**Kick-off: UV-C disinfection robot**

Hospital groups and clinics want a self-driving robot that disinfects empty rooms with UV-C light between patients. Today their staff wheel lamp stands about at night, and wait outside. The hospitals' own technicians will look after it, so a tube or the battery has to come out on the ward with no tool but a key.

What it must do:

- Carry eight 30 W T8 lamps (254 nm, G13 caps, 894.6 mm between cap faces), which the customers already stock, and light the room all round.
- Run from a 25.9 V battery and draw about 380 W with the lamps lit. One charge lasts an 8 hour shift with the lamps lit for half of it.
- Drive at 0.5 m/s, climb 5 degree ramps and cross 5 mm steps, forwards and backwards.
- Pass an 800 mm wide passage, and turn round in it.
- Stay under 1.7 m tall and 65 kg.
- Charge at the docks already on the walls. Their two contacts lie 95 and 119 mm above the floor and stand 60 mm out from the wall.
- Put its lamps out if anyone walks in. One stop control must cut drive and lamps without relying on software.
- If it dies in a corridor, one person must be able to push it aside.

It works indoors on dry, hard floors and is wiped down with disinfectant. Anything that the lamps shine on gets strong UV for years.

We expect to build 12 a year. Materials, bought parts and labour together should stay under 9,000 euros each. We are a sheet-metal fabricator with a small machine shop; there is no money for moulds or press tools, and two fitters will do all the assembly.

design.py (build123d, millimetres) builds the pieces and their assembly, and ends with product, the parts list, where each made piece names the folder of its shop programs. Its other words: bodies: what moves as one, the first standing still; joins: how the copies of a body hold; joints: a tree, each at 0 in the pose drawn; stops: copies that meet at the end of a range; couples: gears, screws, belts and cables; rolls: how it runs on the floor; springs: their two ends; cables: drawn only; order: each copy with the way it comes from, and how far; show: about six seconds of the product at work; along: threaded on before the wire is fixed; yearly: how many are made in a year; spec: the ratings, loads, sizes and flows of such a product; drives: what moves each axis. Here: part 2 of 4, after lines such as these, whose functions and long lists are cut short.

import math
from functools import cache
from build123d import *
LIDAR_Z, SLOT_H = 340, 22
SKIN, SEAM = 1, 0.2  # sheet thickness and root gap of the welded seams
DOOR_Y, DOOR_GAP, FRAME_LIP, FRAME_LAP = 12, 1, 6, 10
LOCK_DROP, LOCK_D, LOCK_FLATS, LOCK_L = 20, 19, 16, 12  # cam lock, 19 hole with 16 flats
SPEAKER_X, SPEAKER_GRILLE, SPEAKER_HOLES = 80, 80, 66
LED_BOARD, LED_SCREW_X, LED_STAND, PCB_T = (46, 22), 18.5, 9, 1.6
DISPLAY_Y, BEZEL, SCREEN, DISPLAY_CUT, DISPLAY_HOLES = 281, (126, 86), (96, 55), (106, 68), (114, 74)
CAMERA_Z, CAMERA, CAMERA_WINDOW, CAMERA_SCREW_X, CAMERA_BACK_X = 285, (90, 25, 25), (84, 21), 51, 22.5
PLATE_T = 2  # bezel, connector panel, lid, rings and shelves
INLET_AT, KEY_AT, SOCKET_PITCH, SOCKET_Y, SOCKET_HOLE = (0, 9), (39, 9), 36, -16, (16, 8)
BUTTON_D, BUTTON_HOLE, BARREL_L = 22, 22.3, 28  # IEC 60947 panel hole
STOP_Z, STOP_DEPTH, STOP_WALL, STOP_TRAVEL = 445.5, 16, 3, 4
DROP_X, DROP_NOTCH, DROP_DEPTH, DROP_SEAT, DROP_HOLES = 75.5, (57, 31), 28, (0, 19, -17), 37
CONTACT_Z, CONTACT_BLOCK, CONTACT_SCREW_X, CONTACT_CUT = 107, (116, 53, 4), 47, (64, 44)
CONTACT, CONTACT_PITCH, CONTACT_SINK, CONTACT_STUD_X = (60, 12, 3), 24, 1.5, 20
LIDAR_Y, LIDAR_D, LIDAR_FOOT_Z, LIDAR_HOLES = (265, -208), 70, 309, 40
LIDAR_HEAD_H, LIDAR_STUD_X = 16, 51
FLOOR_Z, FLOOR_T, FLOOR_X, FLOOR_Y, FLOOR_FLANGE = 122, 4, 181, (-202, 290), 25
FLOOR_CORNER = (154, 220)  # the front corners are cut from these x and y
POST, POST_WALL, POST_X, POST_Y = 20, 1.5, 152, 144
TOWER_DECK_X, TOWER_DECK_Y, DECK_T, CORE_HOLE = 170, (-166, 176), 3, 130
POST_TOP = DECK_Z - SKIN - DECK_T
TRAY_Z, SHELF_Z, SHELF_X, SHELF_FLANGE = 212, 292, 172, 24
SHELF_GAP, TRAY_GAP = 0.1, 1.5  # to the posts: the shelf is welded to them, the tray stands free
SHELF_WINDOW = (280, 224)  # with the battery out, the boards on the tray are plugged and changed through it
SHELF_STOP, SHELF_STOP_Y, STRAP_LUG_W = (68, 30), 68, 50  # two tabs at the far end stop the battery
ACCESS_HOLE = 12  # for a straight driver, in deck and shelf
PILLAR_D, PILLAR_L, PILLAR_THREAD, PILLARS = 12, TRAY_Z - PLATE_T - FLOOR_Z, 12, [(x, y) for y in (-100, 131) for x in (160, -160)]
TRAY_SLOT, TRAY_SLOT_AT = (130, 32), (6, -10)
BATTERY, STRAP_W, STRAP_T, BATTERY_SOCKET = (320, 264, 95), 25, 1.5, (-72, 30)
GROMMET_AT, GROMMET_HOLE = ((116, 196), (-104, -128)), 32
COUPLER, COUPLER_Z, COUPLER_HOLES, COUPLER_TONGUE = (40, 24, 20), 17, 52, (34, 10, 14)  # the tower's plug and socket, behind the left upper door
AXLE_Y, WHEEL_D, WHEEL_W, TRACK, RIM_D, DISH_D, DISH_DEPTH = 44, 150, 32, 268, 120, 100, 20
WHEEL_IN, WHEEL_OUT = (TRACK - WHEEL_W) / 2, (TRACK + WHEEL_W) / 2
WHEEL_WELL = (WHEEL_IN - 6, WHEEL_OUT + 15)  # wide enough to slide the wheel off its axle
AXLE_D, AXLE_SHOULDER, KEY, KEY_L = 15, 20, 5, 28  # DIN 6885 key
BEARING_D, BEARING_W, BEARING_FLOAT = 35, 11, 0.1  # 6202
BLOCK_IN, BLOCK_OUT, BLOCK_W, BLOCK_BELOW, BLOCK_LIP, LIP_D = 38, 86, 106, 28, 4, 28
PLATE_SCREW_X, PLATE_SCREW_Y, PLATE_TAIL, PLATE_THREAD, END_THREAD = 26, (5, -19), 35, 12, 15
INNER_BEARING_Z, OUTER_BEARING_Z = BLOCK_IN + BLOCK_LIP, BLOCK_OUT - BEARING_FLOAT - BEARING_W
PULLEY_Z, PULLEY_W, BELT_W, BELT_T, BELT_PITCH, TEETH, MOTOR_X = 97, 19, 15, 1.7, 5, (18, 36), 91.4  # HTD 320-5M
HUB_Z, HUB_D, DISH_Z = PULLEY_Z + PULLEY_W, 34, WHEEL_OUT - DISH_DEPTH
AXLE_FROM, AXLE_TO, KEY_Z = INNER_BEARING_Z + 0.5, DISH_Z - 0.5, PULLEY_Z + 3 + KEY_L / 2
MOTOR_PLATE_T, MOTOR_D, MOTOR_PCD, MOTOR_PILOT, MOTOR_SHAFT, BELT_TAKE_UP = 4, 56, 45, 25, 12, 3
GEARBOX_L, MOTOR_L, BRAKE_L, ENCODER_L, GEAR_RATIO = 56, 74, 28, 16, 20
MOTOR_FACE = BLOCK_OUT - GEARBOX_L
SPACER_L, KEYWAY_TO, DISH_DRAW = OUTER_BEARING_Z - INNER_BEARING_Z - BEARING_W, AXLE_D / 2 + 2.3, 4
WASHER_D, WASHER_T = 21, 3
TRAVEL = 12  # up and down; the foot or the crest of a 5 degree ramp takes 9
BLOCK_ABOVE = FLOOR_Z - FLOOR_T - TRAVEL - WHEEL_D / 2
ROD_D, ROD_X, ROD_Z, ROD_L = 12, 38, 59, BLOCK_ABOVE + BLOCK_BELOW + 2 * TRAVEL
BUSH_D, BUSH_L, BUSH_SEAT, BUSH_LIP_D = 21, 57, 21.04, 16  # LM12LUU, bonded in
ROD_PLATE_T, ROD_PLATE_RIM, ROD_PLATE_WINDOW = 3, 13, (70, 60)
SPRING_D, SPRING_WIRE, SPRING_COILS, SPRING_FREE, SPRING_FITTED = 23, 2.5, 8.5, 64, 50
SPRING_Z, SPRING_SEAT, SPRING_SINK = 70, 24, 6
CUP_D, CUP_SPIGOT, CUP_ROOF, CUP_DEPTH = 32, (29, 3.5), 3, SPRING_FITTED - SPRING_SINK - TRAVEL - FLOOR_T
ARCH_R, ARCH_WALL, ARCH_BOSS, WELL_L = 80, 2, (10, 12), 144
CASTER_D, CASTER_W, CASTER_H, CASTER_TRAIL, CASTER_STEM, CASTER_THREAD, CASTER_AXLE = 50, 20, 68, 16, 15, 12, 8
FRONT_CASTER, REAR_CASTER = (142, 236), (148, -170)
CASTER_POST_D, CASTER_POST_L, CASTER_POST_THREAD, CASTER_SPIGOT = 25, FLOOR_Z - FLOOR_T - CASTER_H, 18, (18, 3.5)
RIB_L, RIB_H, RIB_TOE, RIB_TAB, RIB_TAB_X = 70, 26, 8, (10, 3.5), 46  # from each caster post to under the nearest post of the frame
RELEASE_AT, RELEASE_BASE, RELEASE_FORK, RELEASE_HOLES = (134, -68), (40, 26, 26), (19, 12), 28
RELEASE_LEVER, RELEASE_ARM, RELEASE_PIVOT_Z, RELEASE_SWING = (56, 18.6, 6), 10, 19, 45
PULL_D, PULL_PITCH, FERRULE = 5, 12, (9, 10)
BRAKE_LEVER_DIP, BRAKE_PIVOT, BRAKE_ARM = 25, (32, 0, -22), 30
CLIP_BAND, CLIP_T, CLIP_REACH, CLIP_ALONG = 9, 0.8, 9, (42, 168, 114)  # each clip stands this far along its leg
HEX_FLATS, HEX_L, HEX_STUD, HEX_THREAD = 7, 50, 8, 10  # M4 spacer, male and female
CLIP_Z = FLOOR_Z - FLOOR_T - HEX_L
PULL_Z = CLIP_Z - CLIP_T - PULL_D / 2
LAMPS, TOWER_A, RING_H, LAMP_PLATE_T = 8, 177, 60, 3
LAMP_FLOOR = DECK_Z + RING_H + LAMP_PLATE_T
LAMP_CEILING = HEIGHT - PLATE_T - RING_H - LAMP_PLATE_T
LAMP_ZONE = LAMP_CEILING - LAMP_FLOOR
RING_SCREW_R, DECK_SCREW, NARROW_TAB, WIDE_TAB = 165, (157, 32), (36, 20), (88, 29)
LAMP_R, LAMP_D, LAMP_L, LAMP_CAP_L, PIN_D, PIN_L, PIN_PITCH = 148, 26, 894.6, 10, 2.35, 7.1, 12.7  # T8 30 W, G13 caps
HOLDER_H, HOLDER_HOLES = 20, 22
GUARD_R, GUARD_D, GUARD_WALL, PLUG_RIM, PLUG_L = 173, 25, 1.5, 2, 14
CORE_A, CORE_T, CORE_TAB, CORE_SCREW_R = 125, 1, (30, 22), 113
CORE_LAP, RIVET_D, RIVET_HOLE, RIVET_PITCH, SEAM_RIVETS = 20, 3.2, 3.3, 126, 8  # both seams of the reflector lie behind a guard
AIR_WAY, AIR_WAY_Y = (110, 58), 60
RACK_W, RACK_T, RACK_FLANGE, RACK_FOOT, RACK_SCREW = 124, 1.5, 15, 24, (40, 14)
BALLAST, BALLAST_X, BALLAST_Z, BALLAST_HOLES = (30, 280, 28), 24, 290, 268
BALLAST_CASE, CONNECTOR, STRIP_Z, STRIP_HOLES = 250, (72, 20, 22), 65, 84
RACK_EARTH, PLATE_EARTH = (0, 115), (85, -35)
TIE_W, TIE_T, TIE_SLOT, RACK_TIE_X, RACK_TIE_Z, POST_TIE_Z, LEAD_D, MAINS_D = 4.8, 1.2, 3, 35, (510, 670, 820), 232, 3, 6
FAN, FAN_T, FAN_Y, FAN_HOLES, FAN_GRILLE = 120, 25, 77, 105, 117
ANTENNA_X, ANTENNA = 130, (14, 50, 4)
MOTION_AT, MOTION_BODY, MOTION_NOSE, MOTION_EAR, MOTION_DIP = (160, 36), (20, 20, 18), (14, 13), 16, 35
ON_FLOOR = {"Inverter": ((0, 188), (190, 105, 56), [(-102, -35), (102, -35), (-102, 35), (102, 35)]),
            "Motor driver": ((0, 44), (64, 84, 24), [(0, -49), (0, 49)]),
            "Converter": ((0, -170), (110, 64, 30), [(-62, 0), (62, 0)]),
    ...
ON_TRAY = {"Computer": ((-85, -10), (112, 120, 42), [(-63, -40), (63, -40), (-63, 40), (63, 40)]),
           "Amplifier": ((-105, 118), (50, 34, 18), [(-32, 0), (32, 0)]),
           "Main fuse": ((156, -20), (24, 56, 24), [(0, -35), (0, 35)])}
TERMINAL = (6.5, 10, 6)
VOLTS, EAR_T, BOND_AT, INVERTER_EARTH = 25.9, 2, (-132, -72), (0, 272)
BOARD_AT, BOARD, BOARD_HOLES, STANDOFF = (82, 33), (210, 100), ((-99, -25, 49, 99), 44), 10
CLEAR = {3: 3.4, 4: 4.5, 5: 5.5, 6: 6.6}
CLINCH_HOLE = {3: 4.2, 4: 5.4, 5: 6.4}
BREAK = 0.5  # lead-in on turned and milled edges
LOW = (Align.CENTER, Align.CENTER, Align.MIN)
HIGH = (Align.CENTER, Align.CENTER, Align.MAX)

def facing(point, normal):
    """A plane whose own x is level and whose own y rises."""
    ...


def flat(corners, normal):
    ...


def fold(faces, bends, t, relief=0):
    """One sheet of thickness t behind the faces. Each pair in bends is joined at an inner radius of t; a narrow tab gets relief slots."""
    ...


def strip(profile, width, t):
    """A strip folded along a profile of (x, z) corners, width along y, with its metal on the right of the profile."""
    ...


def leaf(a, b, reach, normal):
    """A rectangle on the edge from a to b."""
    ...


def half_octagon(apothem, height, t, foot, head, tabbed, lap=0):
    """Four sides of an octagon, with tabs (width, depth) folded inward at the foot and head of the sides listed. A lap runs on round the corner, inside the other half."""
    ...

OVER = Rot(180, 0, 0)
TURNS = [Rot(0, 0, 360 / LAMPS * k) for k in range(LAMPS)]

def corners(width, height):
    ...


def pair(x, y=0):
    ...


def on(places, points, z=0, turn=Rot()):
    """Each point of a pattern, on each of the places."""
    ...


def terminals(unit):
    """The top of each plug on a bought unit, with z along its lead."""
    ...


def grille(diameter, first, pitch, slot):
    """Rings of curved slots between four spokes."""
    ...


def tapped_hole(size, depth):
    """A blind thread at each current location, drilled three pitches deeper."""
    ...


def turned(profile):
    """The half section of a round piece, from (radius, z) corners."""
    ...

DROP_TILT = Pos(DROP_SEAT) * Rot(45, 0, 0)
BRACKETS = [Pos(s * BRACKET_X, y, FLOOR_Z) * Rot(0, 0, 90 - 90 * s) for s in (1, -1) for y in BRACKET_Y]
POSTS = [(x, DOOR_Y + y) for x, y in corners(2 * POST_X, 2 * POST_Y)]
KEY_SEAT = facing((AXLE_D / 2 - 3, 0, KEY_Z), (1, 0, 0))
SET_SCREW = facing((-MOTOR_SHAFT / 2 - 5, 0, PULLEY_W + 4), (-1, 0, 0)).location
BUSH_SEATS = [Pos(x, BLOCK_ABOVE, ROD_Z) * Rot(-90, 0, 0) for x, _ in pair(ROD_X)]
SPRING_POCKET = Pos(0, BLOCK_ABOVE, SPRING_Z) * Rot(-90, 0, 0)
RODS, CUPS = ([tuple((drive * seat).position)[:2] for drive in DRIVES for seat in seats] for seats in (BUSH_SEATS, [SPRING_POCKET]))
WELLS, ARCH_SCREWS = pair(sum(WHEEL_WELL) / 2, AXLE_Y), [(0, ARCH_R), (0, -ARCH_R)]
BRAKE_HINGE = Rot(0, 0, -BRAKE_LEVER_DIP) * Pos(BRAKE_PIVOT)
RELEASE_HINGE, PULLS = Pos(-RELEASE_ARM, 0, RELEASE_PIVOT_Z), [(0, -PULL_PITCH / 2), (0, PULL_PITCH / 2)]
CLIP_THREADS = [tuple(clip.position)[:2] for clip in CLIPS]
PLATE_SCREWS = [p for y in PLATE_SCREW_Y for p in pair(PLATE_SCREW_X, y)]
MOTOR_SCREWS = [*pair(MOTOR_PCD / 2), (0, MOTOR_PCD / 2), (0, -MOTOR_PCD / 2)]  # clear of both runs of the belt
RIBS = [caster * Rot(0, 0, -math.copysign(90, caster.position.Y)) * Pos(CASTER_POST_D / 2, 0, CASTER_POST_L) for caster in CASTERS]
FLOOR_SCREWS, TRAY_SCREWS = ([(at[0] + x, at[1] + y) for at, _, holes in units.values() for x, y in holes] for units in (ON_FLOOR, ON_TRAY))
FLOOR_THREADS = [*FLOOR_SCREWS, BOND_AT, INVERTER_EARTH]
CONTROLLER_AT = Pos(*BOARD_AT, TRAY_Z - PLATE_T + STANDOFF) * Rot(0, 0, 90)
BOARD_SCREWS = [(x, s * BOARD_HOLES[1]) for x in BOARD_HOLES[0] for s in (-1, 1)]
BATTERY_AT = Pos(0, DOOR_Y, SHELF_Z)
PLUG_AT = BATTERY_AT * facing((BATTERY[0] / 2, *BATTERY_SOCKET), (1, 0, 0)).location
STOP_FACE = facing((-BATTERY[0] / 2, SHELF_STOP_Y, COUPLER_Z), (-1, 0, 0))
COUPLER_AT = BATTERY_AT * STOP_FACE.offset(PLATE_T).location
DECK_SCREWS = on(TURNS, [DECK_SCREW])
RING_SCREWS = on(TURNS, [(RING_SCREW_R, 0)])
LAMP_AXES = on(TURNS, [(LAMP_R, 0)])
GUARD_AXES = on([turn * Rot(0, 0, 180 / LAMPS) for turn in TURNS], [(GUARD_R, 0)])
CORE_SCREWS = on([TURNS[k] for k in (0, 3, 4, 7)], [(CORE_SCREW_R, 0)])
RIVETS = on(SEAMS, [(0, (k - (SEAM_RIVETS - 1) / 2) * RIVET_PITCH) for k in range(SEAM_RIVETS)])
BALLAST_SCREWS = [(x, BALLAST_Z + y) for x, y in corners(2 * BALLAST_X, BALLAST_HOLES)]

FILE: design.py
def make_drop_holder():
    """Fills a notch in the rim, and aims its sensor at the floor ahead."""
    width, height = DROP_NOTCH[0] - 0.6, DROP_NOTCH[1] - 0.3
    _, y, z = DROP_SEAT
    with BuildPart() as holder:
        with BuildSketch():
            RectangleRounded(width, 2 * height, 3)
        extrude(amount=-DROP_DEPTH)
        with BuildSketch(Plane.XY.offset(-SKIN)):
            RectangleRounded(width + 12, 2 * height + 10, 3)
        extrude(amount=-2)
        split(bisect_by=Plane.XZ, keep=Keep.BOTTOM)
        extrude(flat([(0, -1, 1), (0, -1, z - 9), (0, y - 9, z - 9), (0, y + 9, z + 9), (0, y + 9, 1)], (1, 0, 0)), width / 2 - 3, both=True, mode=Mode.SUBTRACT)
        with Locations(DROP_TILT):
            Cylinder(3.5, 40, align=HIGH, mode=Mode.SUBTRACT)
            with Locations(*pair(DROP_HOLES / 2)):
                Cylinder(1.15, 10, align=HIGH, mode=Mode.SUBTRACT)
    return holder.part


def make_contact_block():
    with BuildPart() as block:
        with BuildSketch():
            RectangleRounded(*CONTACT_BLOCK[:2], 3)
        extrude(amount=CONTACT_BLOCK[2])
        with BuildSketch(Plane.XY.offset(CONTACT_BLOCK[2])):
            with GridLocations(0, CONTACT_PITCH, 1, 2):
                RectangleRounded(CONTACT[0] + 0.4, CONTACT[1] + 0.4, 3.2)
        extrude(amount=-CONTACT_SINK, mode=Mode.SUBTRACT)
        with Locations(*corners(2 * CONTACT_STUD_X, CONTACT_PITCH), *pair(CONTACT_SCREW_X)):
            Hole(CLEAR[4] / 2)
    return block.part


def make_dock_contact():
    with BuildPart() as contact:
        with BuildSketch():
            RectangleRounded(*CONTACT[:2], 3)
            with Locations(*pair(CONTACT_STUD_X)):
                Circle(2, mode=Mode.SUBTRACT)
        extrude(amount=CONTACT[2])
    return contact.part


# ======== Frame
def make_floor_plate():
    (rear, front), (nose, knee) = FLOOR_Y, FLOOR_CORNER
    top = flat([(x, y, 0) for x, y in (*pair(FLOOR_X, rear)[::-1], (FLOOR_X, knee), *pair(nose, front), (-FLOOR_X, knee))], (0, 0, 1))
    flanges = [leaf((s * FLOOR_X, rear, 0), (s * FLOOR_X, knee, 0), (0, 0, -FLOOR_FLANGE), (s, 0, 0)) for s in (1, -1)]
    with BuildPart() as floor:
        add(fold([top, *flanges], [(0, 1), (0, 2)], FLOOR_T))
        with BuildSketch():
            with Locations(*WELLS):
                RectangleRounded(WHEEL_WELL[1] - WHEEL_WELL[0], WELL_L, 6)
                with Locations(*ARCH_SCREWS):
                    Circle(CLEAR[3] / 2)
            with Locations(RELEASE_AT):
                SlotCenterToCenter(PULL_PITCH, FERRULE[0] + 0.5, rotation=90)
                with Locations(*pair(RELEASE_HOLES / 2)):
                    Circle(CLEAR[4] / 2)
            with Locations(*[tuple(tab.position)[:2] for tab in on(RIBS, [(RIB_TAB_X, 0)])]):
                Rectangle(FLOOR_T + 0.3, RIB_TAB[0] + 0.3)
            for d, points in ((4, FLOOR_THREADS + CLIP_THREADS), (GROMMET_HOLE, GROMMET_AT), (CASTER_SPIGOT[0] + 0.3, pair(*FRONT_CASTER) + pair(*REAR_CASTER)), (CLEAR[5], PILLARS),
                              (CLEAR[6], RODS + [tuple(b.position)[:2] for b in BRACKETS]), (CUP_SPIGOT[0] + 0.3, CUPS)):
                with Locations(*points):
                    Circle(d / 2)
        extrude(amount=-FLOOR_T, mode=Mode.SUBTRACT)
    return floor.part


def make_post():
    with BuildPart() as post:
        with BuildSketch():
            RectangleRounded(POST, POST, 2)
            RectangleRounded(POST - 2 * POST_WALL, POST - 2 * POST_WALL, 2 - POST_WALL, mode=Mode.SUBTRACT)
        extrude(amount=POST_TOP - FLOOR_Z)
    return post.part


def make_tower_deck():
    covered = [(x, y) for x, y in FLOOR_THREADS + RODS + PILLARS if TOWER_DECK_Y[0] < y < TOWER_DECK_Y[1] and math.hypot(x, y) > CORE_HOLE / 2]
    with BuildPart() as deck:
        with BuildSketch():
            with Locations((0, sum(TOWER_DECK_Y) / 2)):
                RectangleRounded(2 * TOWER_DECK_X, TOWER_DECK_Y[1] - TOWER_DECK_Y[0], 8)
            Circle(CORE_HOLE / 2, mode=Mode.SUBTRACT)
            with Locations(*DECK_SCREWS):
                Circle(CLINCH_HOLE[5] / 2, mode=Mode.SUBTRACT)
            with Locations(*covered):
                Circle(ACCESS_HOLE / 2, mode=Mode.SUBTRACT)
        extrude(amount=DECK_T)
    return deck.part


def make_pillar():
    r = PILLAR_D / 2
    with BuildPart() as pillar:
        revolve(turned([(0, 0), (r - BREAK, 0), (r, BREAK), (r, PILLAR_L - BREAK), (r - BREAK, PILLAR_L), (0, PILLAR_L)]), Axis.Z)
        with Locations(Pos(0, 0, PILLAR_L), OVER):
            tapped_hole(5, PILLAR_THREAD)
    return pillar.part


def make_battery_shelf():
    """Its two rails run from post to post, flush with their inner faces, and lead the battery to the stops."""
    half, rail, end, (stop_w, stop_h) = POST_Y - POST / 2, POST_X - POST / 2 - SHELF_GAP, -BATTERY[0] / 2, SHELF_STOP
    base = leaf((end, -half, 0), (end, half, 0), (SHELF_X - end, 0, 0), (0, 0, 1))
    rails = [leaf((-rail, s * half, 0), (rail, s * half, 0), (0, 0, SHELF_FLANGE), (0, -s, 0)) for s in (1, -1)]
    tabs = [leaf((end, y - stop_w / 2, 0), (end, y + stop_w / 2, 0), (0, 0, stop_h), (1, 0, 0)) for y in (SHELF_STOP_Y, -SHELF_STOP_Y)]
    with BuildPart() as shelf:
        add(fold([base, *rails, *tabs], [(0, k) for k in range(1, 5)], PLATE_T))
        with BuildSketch():  # the lands that are welded to the posts, and the lug of the strap
            for a, b, width in ((rail + PLATE_T, SHELF_X, 2 * (half - SHELF_GAP)), (end + PLATE_T, -rail - PLATE_T, 2 * (half - SHELF_GAP)), (-SHELF_X, -rail, STRAP_LUG_W)):
                with Locations(((a + b) / 2, 0)):
                    Rectangle(b - a, width)
        extrude(amount=-PLATE_T)
        with BuildSketch():
            RectangleRounded(*SHELF_WINDOW, 15)
            with Locations(*pair(BATTERY[0] / 2 + 2)):
                SlotOverall(STRAP_W + 6, 4, rotation=90)
            with Locations(*[(x, y - DOOR_Y) for x, y in PILLARS]):
                Circle(ACCESS_HOLE / 2)
        extrude(amount=-PLATE_T, mode=Mode.SUBTRACT)
        with BuildSketch(STOP_FACE):
            with Locations(*pair(COUPLER_HOLES / 2)):
                Circle(2)
        extrude(amount=PLATE_T, mode=Mode.SUBTRACT)
    return shelf.part


def make_electronics_tray():
    half = POST_Y - POST / 2 - TRAY_GAP
    with BuildPart() as tray:
        add(strip([(-half, -SHELF_FLANGE), (-half, 0), (half, 0), (half, -SHELF_FLANGE)], 2 * SHELF_X, PLATE_T).rotate(Axis.Z, 90))
        with BuildSketch(Plane.XY.shift_origin((0, -DOOR_Y, 0))):
            with Locations(TRAY_SLOT_AT):
                SlotOverall(*TRAY_SLOT, rotation=90)
            with Locations(*PILLARS):
                Circle(CLEAR[5] / 2)
            with Locations(*TRAY_SCREWS):
                Circle(CLINCH_HOLE[4] / 2)
            with Locations(*[tuple(p.position)[:2] for p in on([CONTROLLER_AT], BOARD_SCREWS)]):
                Circle(CLINCH_HOLE[3] / 2)
        extrude(amount=-PLATE_T, mode=Mode.SUBTRACT)
    return tray.part


def make_controller_board():
    with BuildPart() as board:
        with BuildSketch():
            Rectangle(*BOARD)
            with Locations(*BOARD_SCREWS):
                Circle(1.6, mode=Mode.SUBTRACT)
        extrude(amount=PCB_T)
    return board.part


# ======== Drive unit: z along the axle, x toward the motor, y up
def make_bearing_block():
    """Both 6202 seats in one bore, a ball bush on either side of it and the spring over it."""
    with BuildPart() as block:
        with Locations((0, (BLOCK_ABOVE - BLOCK_BELOW) / 2, BLOCK_IN)):
            Box(BLOCK_W, BLOCK_ABOVE + BLOCK_BELOW, BLOCK_OUT - BLOCK_IN, align=LOW)
        seat = BEARING_D / 2
        revolve(turned([(0, BLOCK_IN), (LIP_D / 2, BLOCK_IN), (LIP_D / 2, INNER_BEARING_Z), (seat, INNER_BEARING_Z), (seat, BLOCK_OUT - BREAK), (seat + BREAK, BLOCK_OUT), (0, BLOCK_OUT)]), Axis.Z, mode=Mode.SUBTRACT)
        with Locations(*on([Pos()], PLATE_SCREWS, BLOCK_OUT)):
            tapped_hole(5, PLATE_THREAD)
        with Locations(*BUSH_SEATS):
            Cylinder(BUSH_SEAT / 2, BUSH_L, align=HIGH, mode=Mode.SUBTRACT)
            Cone(BUSH_SEAT / 2, BUSH_SEAT / 2 + BREAK, BREAK, align=HIGH, mode=Mode.SUBTRACT)
            Hole(BUSH_LIP_D / 2)
        with Locations(SPRING_POCKET):
            Cylinder(SPRING_SEAT / 2, SPRING_SINK, align=HIGH, mode=Mode.SUBTRACT)
            Cone(SPRING_SEAT / 2, SPRING_SEAT / 2 + BREAK, BREAK, align=HIGH, mode=Mode.SUBTRACT)
    return block.part


def make_motor_plate():
    """Shuts the bearing bore and carries the gearmotor in slots that tension the belt."""
    length, height = PLATE_TAIL + MOTOR_X + MOTOR_D / 2 + 5, MOTOR_D + 4
    with BuildPart() as plate:
        with BuildSketch():
            with Locations((length / 2 - PLATE_TAIL, 0)):
                RectangleRounded(length, height, 5)
            Circle(LIP_D / 2, mode=Mode.SUBTRACT)
            with Locations(*PLATE_SCREWS):
                Circle(CLEAR[5] / 2, mode=Mode.SUBTRACT)
            with Locations((MOTOR_X, 0)):
                SlotCenterToCenter(BELT_TAKE_UP, MOTOR_PILOT + 0.3, mode=Mode.SUBTRACT)
                with Locations(*MOTOR_SCREWS):
                    SlotCenterToCenter(BELT_TAKE_UP, CLEAR[5], mode=Mode.SUBTRACT)
        extrude(amount=MOTOR_PLATE_T)
    return plate.part


AXLE_SEAT, AXLE_NECK = AXLE_D + 0.005, AXLE_D - 0.02  # k5 in the bearings; a slip fit in pulley and rim
RIM_SEAT = RIM_D - 0.1  # room for the glue of the tyre
SHOULDER_FROM = OUTER_BEARING_Z + BEARING_W


def make_axle():
    seat, neck, shoulder = AXLE_SEAT / 2, AXLE_NECK / 2, AXLE_SHOULDER / 2
    with BuildPart() as axle:
        revolve(turned([(0, AXLE_FROM), (seat - BREAK, AXLE_FROM), (seat, AXLE_FROM + BREAK), (seat, SHOULDER_FROM), (shoulder, SHOULDER_FROM), (shoulder, PULLEY_Z),
                        (neck, PULLEY_Z), (neck, AXLE_TO - BREAK), (neck - BREAK, AXLE_TO), (0, AXLE_TO)]), Axis.Z)
        with Locations(Pos(0, 0, AXLE_TO), Pos(0, 0, AXLE_FROM) * OVER):
            tapped_hole(6, END_THREAD)
        with BuildSketch(KEY_SEAT):
            SlotOverall(KEY_L, KEY, rotation=90)
        extrude(amount=KEY, mode=Mode.SUBTRACT)
    return axle.part


def make_bearing_spacer():
    with BuildPart() as spacer:
        with BuildSketch():
            Circle(AXLE_SHOULDER / 2)
            Circle(AXLE_D / 2 + 0.1, mode=Mode.SUBTRACT)
        extrude(amount=SPACER_L)
    return spacer.part


def make_end_washer():
    with BuildPart() as washer:
        Cylinder(WASHER_D / 2, WASHER_T, align=LOW)
        Hole(CLEAR[6] / 2)
    return washer.part


def keyway(width, reach):
    """The keyway of a hub, toward +x, through the current part."""
    Box(reach, width, 400, align=(Align.MIN, Align.CENTER, Align.CENTER), mode=Mode.SUBTRACT)


def make_wheel_rim():
    bore, rim, dish = AXLE_D / 2, RIM_SEAT / 2, DISH_D / 2
    with BuildPart() as wheel:
        revolve(turned([(bore, HUB_Z + BREAK), (bore + BREAK, HUB_Z), (HUB_D / 2, HUB_Z), (HUB_D / 2, WHEEL_IN), (rim - BREAK, WHEEL_IN), (rim, WHEEL_IN + BREAK),
                        (rim, WHEEL_OUT - BREAK), (rim - BREAK, WHEEL_OUT), (dish, WHEEL_OUT), (dish - DISH_DRAW, DISH_Z), (bore, DISH_Z)]), Axis.Z)
        keyway(KEY, KEYWAY_TO)
    return wheel.part


# ======== Suspension and caster mounts
def make_guide_rod():
    r = ROD_D / 2
    with BuildPart() as rod:
        revolve(turned([(0, 0), (r - BREAK, 0), (r, BREAK), (r, ROD_L - BREAK), (r - BREAK, ROD_L), (0, ROD_L)]), Axis.Z)
        with Locations(Pos(0, 0, ROD_L), OVER):
            tapped_hole(6, END_THREAD)
    return rod.part


def make_rod_plate():
    """Ties the feet of all four rods, and is the lower stop of both drive units."""
    with BuildPart() as plate:
        with BuildSketch():
            RectangleRounded(2 * (ROD_Z + ROD_PLATE_RIM), 2 * (ROD_X + ROD_PLATE_RIM), 10)
            RectangleRounded(*ROD_PLATE_WINDOW, 10, mode=Mode.SUBTRACT)
            with Locations(*corners(2 * ROD_Z, 2 * ROD_X)):
                Circle(CLEAR[6] / 2, mode=Mode.SUBTRACT)
        extrude(amount=-ROD_PLATE_T)
    return plate.part


def make_spring_cup():
    """Stands by its spigot in the floor plate, and is welded to it."""
    bore, spigot, mouth, r, top = SPRING_SEAT / 2, CUP_SPIGOT[0] / 2, -CUP_SPIGOT[1], CUP_D / 2, CUP_DEPTH + CUP_ROOF
    with BuildPart() as cup:
        revolve(turned([(0, CUP_DEPTH), (bore, CUP_DEPTH), (bore, mouth + BREAK), (bore + BREAK, mouth), (spigot - BREAK, mouth), (spigot, mouth + BREAK), (spigot, 0),
                        (r, 0), (r, top - BREAK), (r - BREAK, top), (0, top)]), Axis.Z)
    return cup.part


def make_drive_spring():
    with BuildPart() as spring:
        Cylinder(SPRING_D / 2, SPRING_FITTED, align=LOW)
        Hole(SPRING_D / 2 - SPRING_WIRE)
    return spring.part


def make_wheel_arch():
    """Shuts the wheel well off from the electrics, with room for the tyre at full bump."""
    width, (boss_w, boss_h) = WHEEL_WELL[1] - WHEEL_WELL[0], ARCH_BOSS
    axle = Pos(0, 0, WHEEL_D / 2 + TRAVEL - FLOOR_Z) * Rot(0, 90, 0)
    with BuildPart() as arch:
        with Locations(axle):
            Cylinder(ARCH_R + ARCH_WALL, width + 2 * ARCH_WALL)
        fillet(arch.edges().filter_by(GeomType.CIRCLE), ARCH_WALL)
        with BuildSketch():
            SlotCenterToCenter(2 * ARCH_R, boss_w, rotation=90)
        extrude(amount=boss_h)
        with Locations(axle):
            Cylinder(ARCH_R, width, mode=Mode.SUBTRACT)
        split(bisect_by=Plane.XY)
        with Locations(*ARCH_SCREWS):
            Hole(1.15)
    return arch.part


def make_caster_post():
    """Hangs by its spigot from the floor plate, and is welded to it."""
    r, spigot, top = CASTER_POST_D / 2, CASTER_SPIGOT[0] / 2, CASTER_POST_L + CASTER_SPIGOT[1]
    with BuildPart() as post:
        revolve(turned([(0, 0), (r - BREAK, 0), (r, BREAK), (r, CASTER_POST_L), (spigot, CASTER_POST_L), (spigot, top - BREAK), (spigot - BREAK, top), (0, top)]), Axis.Z)
        with Locations(OVER):
            tapped_hole(CASTER_THREAD, CASTER_POST_THREAD)
    return post.part


def make_caster_rib():
    """Leads a blow on the caster into the frame. Its tab stands in a slot of the floor plate, and its cut corner clears the weld round the post."""
    (tab_l, tab_h), snipe = RIB_TAB, FLOOR_T + 1
    with BuildPart() as rib:
        with BuildSketch(Plane.XZ):
            Polygon((0, -snipe), (0, -RIB_H), (RIB_L, -RIB_TOE), (RIB_L, 0), (snipe, 0), align=None)
            with Locations((RIB_TAB_X, 0)):
                Rectangle(tab_l, 2 * tab_h)
        extrude(amount=FLOOR_T / 2, both=True)
    return rib.part


# ======== Tower
def make_ring_half():
    """Two make the collar; two more, upside down, the cap."""
    with BuildPart() as ring:
        add(half_octagon(TOWER_A, RING_H, PLATE_T, WIDE_TAB, NARROW_TAB, range(4)))
        with Locations(*RING_SCREWS[:4]):
            Cylinder(CLINCH_HOLE[4] / 2, RING_H, align=LOW, mode=Mode.SUBTRACT)
        with Locations(*DECK_SCREWS[:4]):
            Cylinder(CLEAR[5] / 2, PLATE_T, align=LOW, mode=Mode.SUBTRACT)
    return ring.part


def lamp_plate(*own):
    """own: the holes that only one of the two plates has, as diameter and places."""
    with BuildPart() as plate:
        with BuildSketch() as outline:
            RegularPolygon(TOWER_A, LAMPS, major_radius=False, rotation=180 / LAMPS)
            fillet(outline.vertices(), 2 * PLATE_T)
            with GridLocations(0, 2 * AIR_WAY_Y, 1, 2):
                RectangleRounded(*AIR_WAY, 15, mode=Mode.SUBTRACT)
            for d, places in ((CLEAR[4], [*RING_SCREWS, *CORE_SCREWS, *pair(*RACK_SCREW)]), (CLEAR[6], GUARD_AXES), (9, LAMP_AXES), *own,
                              (CLEAR[3], on(LAMP_AXES, [(0, HOLDER_HOLES / 2), (0, -HOLDER_HOLES / 2)]))):
                with Locations(*places):
                    Circle(d / 2, mode=Mode.SUBTRACT)
        extrude(amount=LAMP_PLATE_T)
    return plate.part


def make_lamp_plate():
    return lamp_plate((CLINCH_HOLE[4], [PLATE_EARTH]))


def make_upper_lamp_plate():
    sensors = on(TURNS[::2], [MOTION_AT])
    return lamp_plate((MOTION_NOSE[0] + 0.5, sensors), (3, on(sensors, [(-MOTION_EAR, 0)])))


def make_lid():
    slots = grille(FAN_GRILLE, 8, 5.4, 3.3)
    with BuildPart() as lid:
        with BuildSketch() as outline:
            RegularPolygon(TOWER_A, LAMPS, major_radius=False, rotation=180 / LAMPS)
            fillet(outline.vertices(), 2 * PLATE_T)
            with Locations(*RING_SCREWS):
                Circle(CLEAR[4] / 2, mode=Mode.SUBTRACT)
            with Locations((ANTENNA_X, 0)):
                Circle(4, mode=Mode.SUBTRACT)
            with GridLocations(0, 2 * FAN_Y, 1, 2):
                add(slots, mode=Mode.SUBTRACT)
                Circle(4, mode=Mode.SUBTRACT)
                with Locations(*corners(FAN_HOLES, FAN_HOLES)):
                    Circle(CLEAR[4] / 2, mode=Mode.SUBTRACT)
        extrude(amount=PLATE_T)
    return lid.part


def make_reflector_half():
    """Two are riveted into a closed tube round the mains parts."""
    with BuildPart() as reflector:
        add(half_octagon(CORE_A, LAMP_ZONE, CORE_T, CORE_TAB, CORE_TAB, (0, 3), CORE_LAP))
        with Locations(*RIVETS):
            Cylinder(RIVET_HOLE / 2, 6 * CORE_T, mode=Mode.SUBTRACT)
        with Locations(*CORE_SCREWS[:2]):
            Cylinder(CLINCH_HOLE[4] / 2, LAMP_ZONE, align=LOW, mode=Mode.SUBTRACT)
    return reflector.part


def make_ballast_rack():
    """A shallow pan on end, inside the reflector."""
    x, inset = RACK_W / 2, 3 * RACK_T
    web = leaf((-x, 0, 0), (x, 0, 0), (0, 0, LAMP_ZONE), (0, -1, 0))
    flanges = [leaf((s * x, 0, inset), (s * x, 0, LAMP_ZONE - inset), (0, RACK_FLANGE, 0), (s, 0, 0)) for s in (1, -1)]
    feet = [leaf((inset - x, 0, z), (x - inset, 0, z), (0, RACK_FOOT, 0), (0, 0, s)) for z, s in ((0, -1), (LAMP_ZONE, 1))]
    with BuildPart() as rack:
        add(fold([web, *flanges, *feet], [(0, k) for k in range(1, 5)], RACK_T))
        with Locations(*pair(*RACK_SCREW)):
            Cylinder(CLINCH_HOLE[4] / 2, LAMP_ZONE, align=LOW, mode=Mode.SUBTRACT)
        with BuildSketch(Plane.XZ):
            with Locations(*BALLAST_SCREWS):
                Circle(CLEAR[4] / 2)
            with Locations(*pair(STRIP_HOLES / 2, STRIP_Z), RACK_EARTH):
                Circle(CLINCH_HOLE[4] / 2)
            with Locations(*[p for z in RACK_TIE_Z for p in pair(RACK_TIE_X + TIE_SLOT / 2, z)]):
                SlotOverall(TIE_W + 4, TIE_SLOT, rotation=90)
        extrude(amount=-RACK_T, mode=Mode.SUBTRACT)
    return rack.part


GUARD_L, PLUG_D = LAMP_ZONE - 2 * PLUG_RIM, GUARD_D - 2 * GUARD_WALL - 0.3


def make_guard():
    with BuildPart() as guard:
        Cylinder(GUARD_D / 2, GUARD_L, align=LOW)
        Hole(GUARD_D / 2 - GUARD_WALL)
    return guard.part


def make_guard_plug():
    """Welded into each end of a guard."""
    with BuildPart() as plug:
        revolve(turned([(3, 0), (GUARD_D / 2, 0), (GUARD_D / 2, PLUG_RIM), (PLUG_D / 2, PLUG_RIM), (PLUG_D / 2, PLUG_L - BREAK), (PLUG_D / 2 - BREAK, PLUG_L), (3, PLUG_L)]), Axis.Z)
    return plug.part


# ======== Bought: standard parts
HEADS = {"cap": {3: (5.5, 3), 4: (7, 4), 5: (8.5, 5), 6: (10, 6)},
         "button": {3: (5.7, 1.65), 4: (7.6, 2.2), 5: (9.5, 2.75), 6: (10.5, 3.3)},
         "tapping": {2.2: (4.2, 1.8), 2.9: (5.5, 2.4)}}


@cache
def make_screw(kind, d, length):
    across, high = HEADS[kind][d]
    crown = [(across / 2, high)] if kind == "cap" else [(across / 2, 0.25 * high), (0.4 * across, 0.7 * high), (0.25 * across, high)]
    with BuildPart() as screw:
        revolve(turned([(0, -length), (d / 2, -length), (d / 2, 0), (across / 2, 0), *crown, (0, high)]), Axis.Z)
        with BuildSketch(Plane.XY.offset(high)):
            RegularPolygon(0.35 * d, 6)
        extrude(amount=-high / 2, mode=Mode.SUBTRACT)
    return screw.part


@cache
def make_nut(d, flats, height):
    with BuildPart() as nut:
        with BuildSketch():
            RegularPolygon(flats / 2, 6, major_radius=False)
            Circle(d / 2, mode=Mode.SUBTRACT)
        extrude(amount=height)
    return nut.part


@cache
def make_clinch_nut(d):
    across, high = {3: (6.3, 1.5), 4: (7.9, 2), 5: (8.7, 2)}[d]
    with BuildPart() as nut:
        Cylinder(across / 2, high, align=LOW)
        Cylinder(CLINCH_HOLE[d] / 2, 0.9, align=HIGH)
        Hole(d / 2)
    return nut.part


@cache
def make_round(d, length, bore=0):
    """Studs, standoffs, bearing rings and the like, standing on z = 0."""
    with BuildPart() as part:
        Cylinder(d / 2, length, align=LOW)
        if bore:
            Hole(bore / 2)
    return part.part

def make_blind_rivet():
    """As set through both sheets of the seam."""
    r, grip = RIVET_D / 2, 2 * CORE_T
    with BuildPart() as rivet:
        revolve(turned([(0, 0.9), (r, 0.9), (2 * r, 0.3), (2 * r, 0), (r, 0), (r, -grip), (1.5 * r, -grip), (1.5 * r, -grip - 1.5), (r, -grip - 3), (0, -grip - 3)]), Axis.Z)
    return rivet.part


def make_set_screw():
    with BuildPart() as screw:
        Cylinder(2, 5, align=HIGH)
    return screw.part


def make_key():
    with BuildPart() as key:
        with BuildSketch():
            SlotOverall(KEY_L, KEY, rotation=90)
        extrude(amount=KEY)
    return key.part


def make_grommet(d, t):
    hole = d / 2
    with BuildPart() as grommet:
        revolve(turned([(hole - 2, 2), (hole + 2.5, 2), (hole + 2.5, 0), (hole, 0), (hole, -t), (hole + 0.8, -t), (hole - 0.5, -t - 3), (hole - 2, -t - 3)]), Axis.Z)
    return grommet.part


def make_cable_tie(length, width):
    with BuildPart() as tie:
        with BuildSketch():
            RectangleRounded(length + 2 * TIE_T, width + 2 * TIE_T, 1 + TIE_T)
            with Locations((0, width / 2 + 2.5)):
                Rectangle(7, 5)  # head
            RectangleRounded(length, width, 1, mode=Mode.SUBTRACT)
        extrude(amount=TIE_W / 2, both=True)
    return tie.part


def make_hex_spacer():
    with BuildPart() as spacer:
        with BuildSketch():
            RegularPolygon(HEX_FLATS / 2, 6, major_radius=False)
        extrude(amount=HEX_L)
        Cylinder(2, HEX_L + HEX_STUD, align=LOW)
        Cylinder(2, HEX_THREAD, align=LOW, mode=Mode.SUBTRACT)
    return spacer.part


def make_p_clip():
    """Hangs under z = 0 by its doubled tab; the sheath runs along y."""
    eye = Pos(CLIP_REACH, 0, PULL_Z - CLIP_Z) * Rot(90, 0, 0)
    with BuildPart() as clip:
        with BuildSketch():
            Circle(CLIP_BAND / 2)
            Rectangle(CLIP_REACH, CLIP_BAND, align=(Align.MIN, Align.CENTER))
            Circle(CLEAR[4] / 2, mode=Mode.SUBTRACT)
        extrude(amount=-2 * CLIP_T)
        with Locations(eye):
            Cylinder(PULL_D / 2 + CLIP_T, CLIP_BAND)
            Cylinder(PULL_D / 2, CLIP_BAND, mode=Mode.SUBTRACT)
    return clip.part


def make_slot_grommet():
    with BuildPart() as grommet:
        for more, top, depth in ((5, 2, 2), (0, 0, PLATE_T), (1.6, -PLATE_T, 2)):  # flange, neck, barb
            with BuildSketch(Plane.XY.offset(top)):
                SlotOverall(TRAY_SLOT[0] + more, TRAY_SLOT[1] + more, rotation=90)
                SlotOverall(TRAY_SLOT[0] - 4, TRAY_SLOT[1] - 4, rotation=90, mode=Mode.SUBTRACT)
            extrude(amount=-depth)
    return grommet.part


# ======== Bought: drive parts
PULLEY_R = [teeth * BELT_PITCH / math.tau - 0.57 for teeth in TEETH]


def pulley_teeth(k):
    with BuildSketch() as teeth:
        Circle(PULLEY_R[k])
        with PolarLocations(PULLEY_R[k] - 0.5, TEETH[k]):
            Circle(1.6, mode=Mode.SUBTRACT)
    return teeth.sketch


def make_motor_pulley():
    teeth = pulley_teeth(0)
    with BuildPart() as pulley:
        extrude(teeth, PULLEY_W)
        with Locations((0, 0, 0), (0, 0, PULLEY_W - 1.2)):
            Cylinder(PULLEY_R[0] + 2.3, 1.2, align=LOW)
        Cylinder(11, PULLEY_W + 8, align=LOW)
        Hole(MOTOR_SHAFT / 2)
        keyway(4, MOTOR_SHAFT / 2 + 1.8)
        with Locations(SET_SCREW):
            Cylinder(2, 6, align=HIGH, mode=Mode.SUBTRACT)
    return pulley.part


def make_wheel_pulley():
    teeth = pulley_teeth(1)
    with BuildPart() as pulley:
        extrude(teeth, PULLEY_W)
        Hole(AXLE_D / 2)
        keyway(KEY, KEYWAY_TO)
    return pulley.part


def make_belt():
    lean = math.acos((PULLEY_R[1] - PULLEY_R[0]) / MOTOR_X)
    with BuildPart() as belt:
        with BuildSketch():
            for more, mode in ((BELT_T, Mode.ADD), (0, Mode.SUBTRACT)):
                wheels = [(MOTOR_X, PULLEY_R[0] + more), (0, PULLEY_R[1] + more)]
                for x, r in wheels:
                    with Locations((x, 0)):
                        Circle(r, mode=mode)
                upper = [(x + r * math.cos(lean), r * math.sin(lean)) for x, r in wheels]
                Polygon(*upper, *[(x, -y) for x, y in upper[::-1]], align=None, mode=mode)
        extrude(amount=BELT_W)
    return belt.part


def make_gearbox():
    with BuildPart() as gearbox:
        revolve(turned([(4.1, 0), (MOTOR_D / 2, 0), (MOTOR_D / 2, GEARBOX_L), (MOTOR_PILOT / 2, GEARBOX_L), (MOTOR_PILOT / 2, GEARBOX_L + 3), (MOTOR_SHAFT / 2 + 0.05, GEARBOX_L + 3),
                        (MOTOR_SHAFT / 2 + 0.05, 38), (22, 38), (22, 6), (4.1, 6)]), Axis.Z)
        with Locations(*on([Pos()], MOTOR_SCREWS, GEARBOX_L)):
            Cylinder(2.5, 10, align=HIGH, mode=Mode.SUBTRACT)
    return gearbox.part


def make_gearbox_shaft():
    """The planet carrier and the output shaft with its key."""
    end = PULLEY_Z + PULLEY_W + 8 - MOTOR_FACE
    with BuildPart() as shaft:
        revolve(turned([(0, 28), (20, 28), (20, 37.9), (MOTOR_SHAFT / 2, 37.9), (MOTOR_SHAFT / 2, end - BREAK), (MOTOR_SHAFT / 2 - BREAK, end), (0, end)]), Axis.Z)
        with BuildSketch(facing((MOTOR_SHAFT / 2 - 2.5, 0, end - 14), (1, 0, 0))):
            SlotOverall(22, 4, rotation=90)
        extrude(amount=4)
    return shaft.part


def make_motor_stator():
    with BuildPart() as stator:
        revolve(turned([(4.05, 0), (MOTOR_D / 2 - 1, 0), (MOTOR_D / 2 - 1, -MOTOR_L), (4.05, -MOTOR_L), (4.05, 9 - MOTOR_L), (19, 9 - MOTOR_L), (19, -9), (4.05, -9)]), Axis.Z)
    return stator.part


def make_motor_rotor():
    tail = 4 - MOTOR_L - BRAKE_L - ENCODER_L
    with BuildPart() as rotor:
        revolve(turned([(0, 27.5), (4, 27.5), (4, -9.1), (9, -9.1), (18.5, -15), (18.5, 20 - MOTOR_L), (9, 20 - MOTOR_L), (9, 9.1 - MOTOR_L), (4, 9.1 - MOTOR_L), (4, tail), (0, tail)]), Axis.Z)
    return rotor.part


def make_motor_brake():
    with BuildPart() as brake:
        Cylinder(MOTOR_D / 2, BRAKE_L, align=HIGH)
        with Locations((0, 0, -8)):
            Cylinder(MOTOR_D / 2, 1, mode=Mode.SUBTRACT)
            Cylinder(MOTOR_D / 2 - 4, 1)
        with Locations(BRAKE_HINGE):  # the fork of the release lever, and the abutment of its cable
            with Locations((-1, 4.2), (-1, -4.2)):
                Box(10, 2, 8)
            Cylinder(1.5, 8, rotation=(90, 0, 0))
            with Locations((BRAKE_ARM / 2, 0, -BRAKE_PIVOT[2])):
                Box(BRAKE_ARM + 12, 12, 3, align=HIGH)
            with Locations((BRAKE_ARM, 0)):
                Hole(PULL_D / 2 + 0.2)
        Hole(4.05)
    return brake.part


def make_brake_lever():
    with BuildPart() as lever:
        with BuildSketch(Plane.XZ):
            with Locations((BRAKE_ARM / 2 + 1, 0)):
                SlotCenterToCenter(BRAKE_ARM + 2, 6)
            Circle(1.55, mode=Mode.SUBTRACT)
        extrude(amount=3, both=True)
    return lever.part


def make_release_base():
    (length, _, height), (fork_w, fork_z) = RELEASE_BASE, RELEASE_FORK
    with BuildPart() as base:
        Box(*RELEASE_BASE, align=LOW)
        with Locations((0, 0, fork_z)):
            Box(length, fork_w, height, align=LOW, mode=Mode.SUBTRACT)
        with Locations((length / 2 - 3, 0)):
            Box(6, fork_w, RELEASE_PIVOT_Z - RELEASE_LEVER[2] / 2, align=LOW)  # the lever lies on this
        with Locations(RELEASE_HINGE):
            Cylinder(2, fork_w, rotation=(90, 0, 0))
        with Locations(*PULLS):
            Cylinder(FERRULE[0] / 2, FERRULE[1], align=HIGH)
            Hole(PULL_D / 2 + 0.2)
        with Locations(*pair(RELEASE_HOLES / 2)):
            Cylinder(2, 8, align=LOW, mode=Mode.SUBTRACT)
    return base.part


def make_release_lever():
    """Lifted, its tail comes down on the base and it latches."""
    (length, width, thick), swing = RELEASE_LEVER, math.radians(RELEASE_SWING)
    tail = (RELEASE_PIVOT_Z - RELEASE_FORK[1] - thick / 2 * math.cos(swing)) / math.sin(swing)
    with BuildPart() as lever:
        with Locations(((length - tail) / 2, 0)):
            Box(length + tail, width, thick)
        fillet(lever.edges().filter_by(Axis.Z).group_by(Axis.X)[-1], 6)
        Cylinder(2.05, width, rotation=(90, 0, 0), mode=Mode.SUBTRACT)
    return lever.part


def make_motor_encoder():
    with BuildPart() as encoder:
        Cylinder(22, ENCODER_L, align=HIGH)
        fillet(encoder.edges().sort_by(Axis.Z)[0], 2)
        Cylinder(4.05, ENCODER_L - 3, align=HIGH, mode=Mode.SUBTRACT)
    return encoder.part


def make_tyre():
    with BuildPart() as tyre:
        Cylinder(WHEEL_D / 2, WHEEL_W, align=LOW)
        fillet(tyre.edges().filter_by(GeomType.CIRCLE), 4)
        Hole(RIM_D / 2)
    return tyre.part


def make_caster_stem():
    r = CASTER_THREAD / 2
    with BuildPart() as stem:
        revolve(turned([(0, CASTER_STEM), (r, CASTER_STEM), (r, -4), (17, -4), (17, -8), (r, -8), (r, -11.2), (9, -11.2), (9, -13), (0, -13)]), Axis.Z)
        with BuildSketch():
            RegularPolygon(9.5, 6, major_radius=False)
        extrude(amount=-4)
    return stem.part


def make_caster_fork():
    drop, leg = CASTER_D / 2 - CASTER_H, CASTER_W / 2 + 0.5
    with BuildPart() as fork:
        with Locations((0, 0, -8.1)):
            Cylinder(19, 3, align=HIGH)
        Hole(CASTER_THREAD / 2 + 0.1)
        with BuildSketch(Plane.YZ.offset(leg), Plane.YZ.offset(-leg - 3)):
            Polygon((13, -10), (-13, -10), (-CASTER_TRAIL - 7.5, drop + 2), (-CASTER_TRAIL + 6, drop - 4.5), align=None)
            with Locations((-CASTER_TRAIL, drop)):
                Circle(CASTER_AXLE)
        extrude(amount=3)
        with Locations((0, -CASTER_TRAIL, drop)):
            Cylinder(CASTER_AXLE / 2, 2 * leg + 10, rotation=(0, 90, 0))
    return fork.part


def make_caster_wheel():
    with BuildPart() as wheel:
        Cylinder(CASTER_D / 2, CASTER_W)
        fillet(wheel.edges().filter_by(GeomType.CIRCLE), 4)
        Hole(CASTER_AXLE / 2 + 0.05)
    return wheel.part


# ======== Bought: tower parts
def make_lamp_tube():
    with BuildPart() as tube:
        Cylinder(LAMP_D / 2, LAMP_L - 2 * LAMP_CAP_L, align=LOW)
    return tube.part


def make_lamp_cap():
    with BuildPart() as cap:
        Cylinder(LAMP_D / 2 - 0.25, LAMP_CAP_L, align=LOW)
        with GridLocations(0, PIN_PITCH, 1, 2):
            Cylinder(PIN_D / 2, PIN_L, align=HIGH)
    return cap.part


def make_lamp_holder():
    """G13: the pins enter by the slot and turn into the ring groove."""
    with BuildPart() as holder:
        with BuildSketch():
            RectangleRounded(22, 32, 4)
        extrude(amount=11)
        Cylinder(12.5, HOLDER_H, align=LOW)
        with BuildSketch(Plane.XY.offset(HOLDER_H)):
            Circle((PIN_PITCH + PIN_D) / 2 + 0.1)
            Circle((PIN_PITCH - PIN_D) / 2 - 0.1, mode=Mode.SUBTRACT)
            with Locations((4, 0)):
                Rectangle(22, PIN_D + 0.4)
        extrude(amount=-PIN_L - 1, mode=Mode.SUBTRACT)
        with GridLocations(0, HOLDER_HOLES, 1, 2):
            Cylinder(1.5, 7, align=LOW, mode=Mode.SUBTRACT)
    return holder.part


def make_ballast():
    with BuildPart() as ballast:
        Box(BALLAST[0], BALLAST[1], 1, align=LOW)
        Box(BALLAST[0], BALLAST_CASE, BALLAST[2], align=LOW)
        chamfer(ballast.edges().filter_by(Axis.Y).group_by(Axis.Z)[-1], 2)
        with GridLocations(0, BALLAST_HOLES, 1, 2):
            Hole(CLEAR[4] / 2)
    return ballast.part


def make_tower_connector():
    with BuildPart() as connector:
        Box(STRIP_HOLES + 12, CONNECTOR[1], EAR_T, align=LOW)
        Box(*CONNECTOR, align=LOW)
        with Locations(*pair(STRIP_HOLES / 2)):
            Hole(CLEAR[4] / 2)
    return connector.part


def make_fan_frame():
    with BuildPart() as frame:
        with BuildSketch():
            RectangleRounded(FAN, FAN, 6)
            Circle(FAN / 2 - 2, mode=Mode.SUBTRACT)
            with Locations(*corners(FAN_HOLES, FAN_HOLES)):
                Circle(CLEAR[4] / 2, mode=Mode.SUBTRACT)
        extrude(amount=FAN_T)
        with BuildSketch():
            Circle(20)
            Rectangle(FAN - 2, 4)
            Rectangle(4, FAN - 2)
        extrude(amount=3)
        Cylinder(4, FAN_T - 6, align=LOW)
    return frame.part


def make_fan_impeller():
    with BuildPart() as impeller:
        Cylinder(20, FAN_T - 6, align=LOW)
        with PolarLocations(36, 7):
            with Locations((0, 0, (FAN_T - 6) / 2)):
                Box(38, 26, 1.2, rotation=(35, 0, 0))
        Cylinder(4.05, FAN_T - 9, align=LOW, mode=Mode.SUBTRACT)
    return impeller.part


def make_antenna():
    with BuildPart() as antenna:
        with BuildSketch():
            SlotOverall(ANTENNA[1], ANTENNA[0], rotation=90)
        extrude(amount=ANTENNA[2])
        fillet(antenna.edges().group_by(Axis.Z)[-1], 2)
    return antenna.part


# ======== Bought: sensors, controls and locks
def make_lidar_base():
    with BuildPart() as base:
        Cylinder(LIDAR_D / 2, LIDAR_Z - LIDAR_HEAD_H / 2 - 0.5 - LIDAR_FOOT_Z, align=LOW)
        Cylinder(6, 30, align=LOW)
        with Locations(*corners(LIDAR_HOLES, LIDAR_HOLES)):
            Cylinder(1.5, 7, align=LOW, mode=Mode.SUBTRACT)
    return base.part


def make_lidar_head():
    """z = 0 is the scan plane."""
    with BuildPart() as head:
        Cylinder(LIDAR_D / 2 - 1, LIDAR_HEAD_H)
        fillet(head.edges().sort_by(Axis.Z)[-1], 2)
        Cylinder(6.05, SLOT_H, align=HIGH, mode=Mode.SUBTRACT)
        with Locations(*[Pos(x, LIDAR_D / 2, 0) * Rot(-90, 0, 0) for x, _ in pair(11)]):
            Cylinder(5, 7, align=HIGH, mode=Mode.SUBTRACT)
    return head.part


def make_camera():
    with BuildPart() as camera:
        with BuildSketch():
            SlotOverall(*CAMERA[:2])
        extrude(amount=CAMERA[2])
        with Locations(*[(x, 0, CAMERA[2]) for x in (-32, -17, 4, 32)]):
            Cylinder(4.5, 1, align=HIGH, mode=Mode.SUBTRACT)
        with Locations(*pair(CAMERA_BACK_X)):
            Cylinder(1.5, 4, align=LOW, mode=Mode.SUBTRACT)
    return camera.part


def make_display():
    with BuildPart() as display:
        Box(BEZEL[0] - 2, BEZEL[1] - 2, 12, align=HIGH)
        Box(DISPLAY_CUT[0] - 2, DISPLAY_CUT[1] - 2, SKIN - 0.1, align=LOW)
        with Locations(*corners(*DISPLAY_HOLES)):
            Cylinder(1.5, 7, align=HIGH, mode=Mode.SUBTRACT)
    return display.part


def make_drop_sensor():
    with BuildPart() as sensor:
        with BuildSketch():
            SlotOverall(DROP_HOLES + 7.5, 7.5)
            with Locations(*pair(DROP_HOLES / 2)):
                Circle(1.6, mode=Mode.SUBTRACT)
        extrude(amount=1.5)
        Box(29.5, 13, 11.5, align=LOW)
        with Locations(*pair(9.5)):
            Cylinder(4, 13.5, align=LOW)
    return sensor.part


def make_motion_sensor():
    """Stands on z = 0, with its nose through the plate, and looks along +x and down."""
    (nose_d, nose_l), dip = MOTION_NOSE, math.radians(MOTION_DIP)
    with BuildPart() as sensor:
        Cylinder(nose_d / 2, nose_l, align=HIGH)
        split(bisect_by=facing((0, 0, -nose_l), (math.cos(dip), 0, -math.sin(dip))), keep=Keep.BOTTOM)
        with Locations((1.5, 0, 5.5 - nose_l)):
            Sphere(5)
        Box(*MOTION_BODY, align=LOW)
        with Locations((-MOTION_EAR + 1, 0)):
            Box(12, 10, EAR_T, align=LOW)
        with Locations((-MOTION_EAR, 0)):
            Hole(CLEAR[3] / 2)
    return sensor.part


def make_speaker():
    with BuildPart() as speaker:
        with BuildSketch():
            RectangleRounded(SPEAKER_HOLES + 12, SPEAKER_HOLES + 12, 6)
            with Locations(*corners(SPEAKER_HOLES, SPEAKER_HOLES)):
                Circle(CLEAR[3] / 2, mode=Mode.SUBTRACT)
        extrude(amount=-2)
        revolve(turned([(0, -2), (37, -2), (22, -16), (22, -26), (0, -26)]), Axis.Z)
        revolve(turned([(0, 0), (35, 0), (10, -11), (0, -8)]), Axis.Z, mode=Mode.SUBTRACT)
    return speaker.part


def panel_barrel(depth):
    """The M22 barrel of a panel part, behind z = 0 of the current part."""
    Cylinder(BUTTON_D / 2, 12, align=HIGH)
    Cylinder(BUTTON_D / 2 - 1.5, depth, align=HIGH)


def make_stop_switch():
    with BuildPart() as switch:
        panel_barrel(BARREL_L)
        Cylinder(13.5, 7, align=LOW)
        Cylinder(7.05, 7, align=LOW, mode=Mode.SUBTRACT)
        with Locations((0, 0, -STOP_TRAVEL - 2)):
            Cylinder(8.5, STOP_TRAVEL + 2, align=LOW, mode=Mode.SUBTRACT)
    return switch.part


def make_stop_mushroom():
    with BuildPart() as mushroom:
        revolve(turned([(0, -2), (8.4, -2), (8.4, 0), (7, 0), (7, 12), (15, 12), (15, 22), (0, 22)]), Axis.Z)
        fillet(mushroom.edges().sort_by(Axis.Z)[-1], 5)
    return mushroom.part


def make_power_button():
    with BuildPart() as button:
        panel_barrel(BARREL_L)
        revolve(turned([(0, 0), (12.5, 0), (12.5, 2), (10.5, 4), (8.5, 4), (8.5, 2), (8, 2), (8, 4), (0, 4)]), Axis.Z)
    return button.part


def make_key_switch():
    with BuildPart() as switch:
        panel_barrel(BARREL_L)
        revolve(turned([(0, 0), (14, 0), (14, 2), (12, 4), (9, 4), (9, 7), (0, 7)]), Axis.Z)
        with Locations((0, 0, 7)):
            Box(1.6, 9, 5, align=HIGH, mode=Mode.SUBTRACT)
    return switch.part


def make_charge_inlet():
    with BuildPart() as inlet:
        panel_barrel(BARREL_L)
        with BuildSketch():
            SlotOverall(44, 26)
        extrude(amount=2.5)
        Cylinder(12, 6, align=LOW)
        with Locations((0, 0, 6)):
            Cylinder(8.5, 3, align=HIGH, mode=Mode.SUBTRACT)
            with Locations(*pair(4)):
                Cylinder(1.6, 15, align=HIGH, mode=Mode.SUBTRACT)
    return inlet.part


def make_data_socket():
    (w, h), barb = SOCKET_HOLE, 0.6
    with BuildPart() as socket:
        Box(w, h, 22, align=HIGH)
        with BuildSketch():
            RectangleRounded(w + 6, h + 3, 2)
        extrude(amount=1.5)
        with BuildSketch(Plane.XZ):
            Polygon(*pair(w / 2 + barb, -PLATE_T), *pair(w / 2, -PLATE_T - 5)[::-1], align=None)
        extrude(amount=2, both=True)
        with Locations((0, 0, 1.5)):
            Box(12.5, 5, 10, align=HIGH, mode=Mode.SUBTRACT)
    return socket.part


def sector(radius, first, last):
    arc = Edge.make_circle(radius, start_angle=first, end_angle=last)
    return Face(Wire([arc, Edge.make_line(arc @ 1, (0, 0, 0)), Edge.make_line((0, 0, 0), arc @ 0)]))


def make_lock_barrel():
    with BuildPart() as barrel:
        Cylinder(LOCK_D / 2, LOCK_L, align=HIGH)
        Box(LOCK_FLATS, LOCK_D, 3 * LOCK_L, mode=Mode.INTERSECT)
        revolve(turned([(0, 0), (11.5, 0), (11.5, 1.5), (10, 3), (7.1, 3), (7.1, 1), (0, 1)]), Axis.Z)
        Hole(5.55)
        extrude(Pos(0, 0, -LOCK_L) * sector(7, 30, 150), 2, dir=(0, 0, 1), mode=Mode.SUBTRACT)
    return barrel.part


def make_lock_plug():
    with BuildPart() as plug:
        revolve(turned([(0, 3), (7, 3), (7, 1), (5.5, 1), (5.5, -LOCK_L - 0.1), (0, -LOCK_L - 0.1)]), Axis.Z)
        extrude(Pos(0, 0, -LOCK_L) * sector(6.9, 30, 60), 1.9, dir=(0, 0, 1))
        with Locations((0, 0, -LOCK_L)):
            Box(7, 7, 2, align=HIGH)
        with Locations((0, 0, -LOCK_L - 2)):
            Cylinder(2, 8, align=LOW, mode=Mode.SUBTRACT)
        with Locations((0, 0, 3)):
            Box(1.5, 8, 5, align=HIGH, mode=Mode.SUBTRACT)
    return plug.part


def make_lock_cam():
    root, tip = -LOCK_L - 0.1, -2 * SKIN
    with BuildPart() as cam:
        with BuildSketch(Plane.YZ):
            Polygon((-8, root), (-8, root - 2), (16, root - 2), (16, tip - 2), (27, tip - 2), (27, tip - 0.7), (24, tip), (14, tip), (14, root), align=None)
        extrude(amount=8, both=True)
        with BuildSketch(Plane.XZ):  # lead-ins, which draw the door up as the cam swings in
            for s in (1, -1):
                Polygon((4 * s, tip), (8 * s, tip), (8 * s, tip - 1), align=None)
        extrude(amount=30, both=True, mode=Mode.SUBTRACT)
        Box(7.1, 7.1, 4 * LOCK_L, mode=Mode.SUBTRACT)
    return cam.part


# ======== Bought: supply and electronics
def make_battery():
    with BuildPart() as battery:
        Box(*BATTERY, align=LOW)
        fillet(battery.edges().filter_by(Axis.Z), 6)
        fillet(battery.edges().group_by(Axis.Z)[0], 3)
        with Locations(*[(x, y, BATTERY[2] - 25) for x, y in corners(BATTERY[0], 140)]):
            Box(30, 70, 20, mode=Mode.SUBTRACT)  # grips
        with Locations(BATTERY_AT.inverse() * PLUG_AT):
            Box(37, 16, 25, align=HIGH, mode=Mode.SUBTRACT)
    return battery.part


def make_battery_plug():
    with BuildPart() as plug:
        Box(37, 16, 25, align=HIGH)
        Box(40, 18, 14, align=LOW)
    return plug.part


def make_tower_socket():
    with BuildPart() as socket:
        Box(*COUPLER, align=LOW)
        Box(COUPLER_HOLES + 12, 14, EAR_T, align=LOW)
        with Locations(*pair(COUPLER_HOLES / 2)):
            Hole(CLEAR[4] / 2)
        with Locations((0, (COUPLER[1] - COUPLER_TONGUE[1]) / 2, COUPLER[2] / 2)):
            Box(*COUPLER_TONGUE, mode=Mode.SUBTRACT)
    return socket.part


def make_tower_plug():
    with BuildPart() as plug:
        with Locations((0, COUPLER[1])):
            Box(*COUPLER, align=LOW)
        with Locations((0, (COUPLER[1] - COUPLER_TONGUE[1]) / 2, COUPLER[2] / 2)):
            Box(*COUPLER_TONGUE)
    return plug.part


def make_battery_strap():
    with BuildPart() as strap:
        with BuildSketch(Plane.XZ):
            with Locations((0, (BATTERY[2] - PLATE_T) / 2)):
                RectangleRounded(BATTERY[0] + 2 * STRAP_T, BATTERY[2] + PLATE_T + 2 * STRAP_T, STRAP_T)
                Rectangle(BATTERY[0], BATTERY[2] + PLATE_T, mode=Mode.SUBTRACT)
        extrude(amount=STRAP_W / 2, both=True)
        with Locations((BATTERY[0] / 2 + 3, 0, BATTERY[2] / 2)):
            Box(6, STRAP_W + 6, 36)  # buckle, behind the door
    return strap.part


def make_unit(name, fins=0):
    """A cased unit on its screw ears, with cooling grooves if it has fins."""
    _, (length, width, height), holes = (ON_FLOOR | ON_TRAY)[name]
    with BuildPart() as unit:
        Box(length, width, height, align=LOW)
        fillet(unit.edges().filter_by(Axis.Z), 2)
        if fins:
            with Locations((0, 0, height)):
                with GridLocations(0, (width - 16) / fins, 1, fins):
                    Box(length - 30, 4, 5, align=HIGH, mode=Mode.SUBTRACT)
        with Locations(*terminals(name).values()):
            Box(*TERMINAL, align=HIGH)
            with Locations((0, TERMINAL[1] / 2)):
                Box(2, 3, TERMINAL[2], align=HIGH)  # key
        with BuildSketch():
            with Locations(*holes):
                RectangleRounded(16, 16, 3)
                Circle(CLEAR[4] / 2, mode=Mode.SUBTRACT)
        extrude(amount=EAR_T)
    return unit.part


def make_ring_terminal():
    with BuildPart() as terminal:
        Cylinder(4.5, 0.8, align=LOW)
        with Locations((10, 0)):
            Box(14, 4, 0.8, align=LOW)
        with Locations((13, 0)):
            Box(8, 4, 4, align=LOW)
        Hole(2.15)
    return terminal.part


def up(z):
    return Pos(0, 0, z)


def placed(places, part, local=Pos()):
    return [place * local * part for place in places]


if __name__ == "__main__":
    HERE, HALVES = [Pos()], [Pos(), Rot(0, 0, 180)]
    COLLAR_TOP, CAP_FOOT = LAMP_FLOOR - LAMP_PLATE_T, LAMP_CEILING + LAMP_PLATE_T
    INNER_SCREWS = [*CORE_SCREWS, *on(HERE, pair(*RACK_SCREW))]
    assembly = Compound(children=[
        up(FLOOR_Z) * make_floor_plate(),  # Floor plate-1
        *placed(on(HERE, POSTS, FLOOR_Z), make_post()),  # Post
        up(POST_TOP) * make_tower_deck(),  # Tower deck-1
        Pos(0, DOOR_Y, TRAY_Z) * make_electronics_tray(),  # Electronics tray-1
        Pos(0, DOOR_Y, SHELF_Z) * make_battery_shelf(),  # Battery shelf-1
        *placed(on([COUPLER_AT], pair(COUPLER_HOLES / 2), -PLATE_T), make_round(4, 10)),  # Socket stud
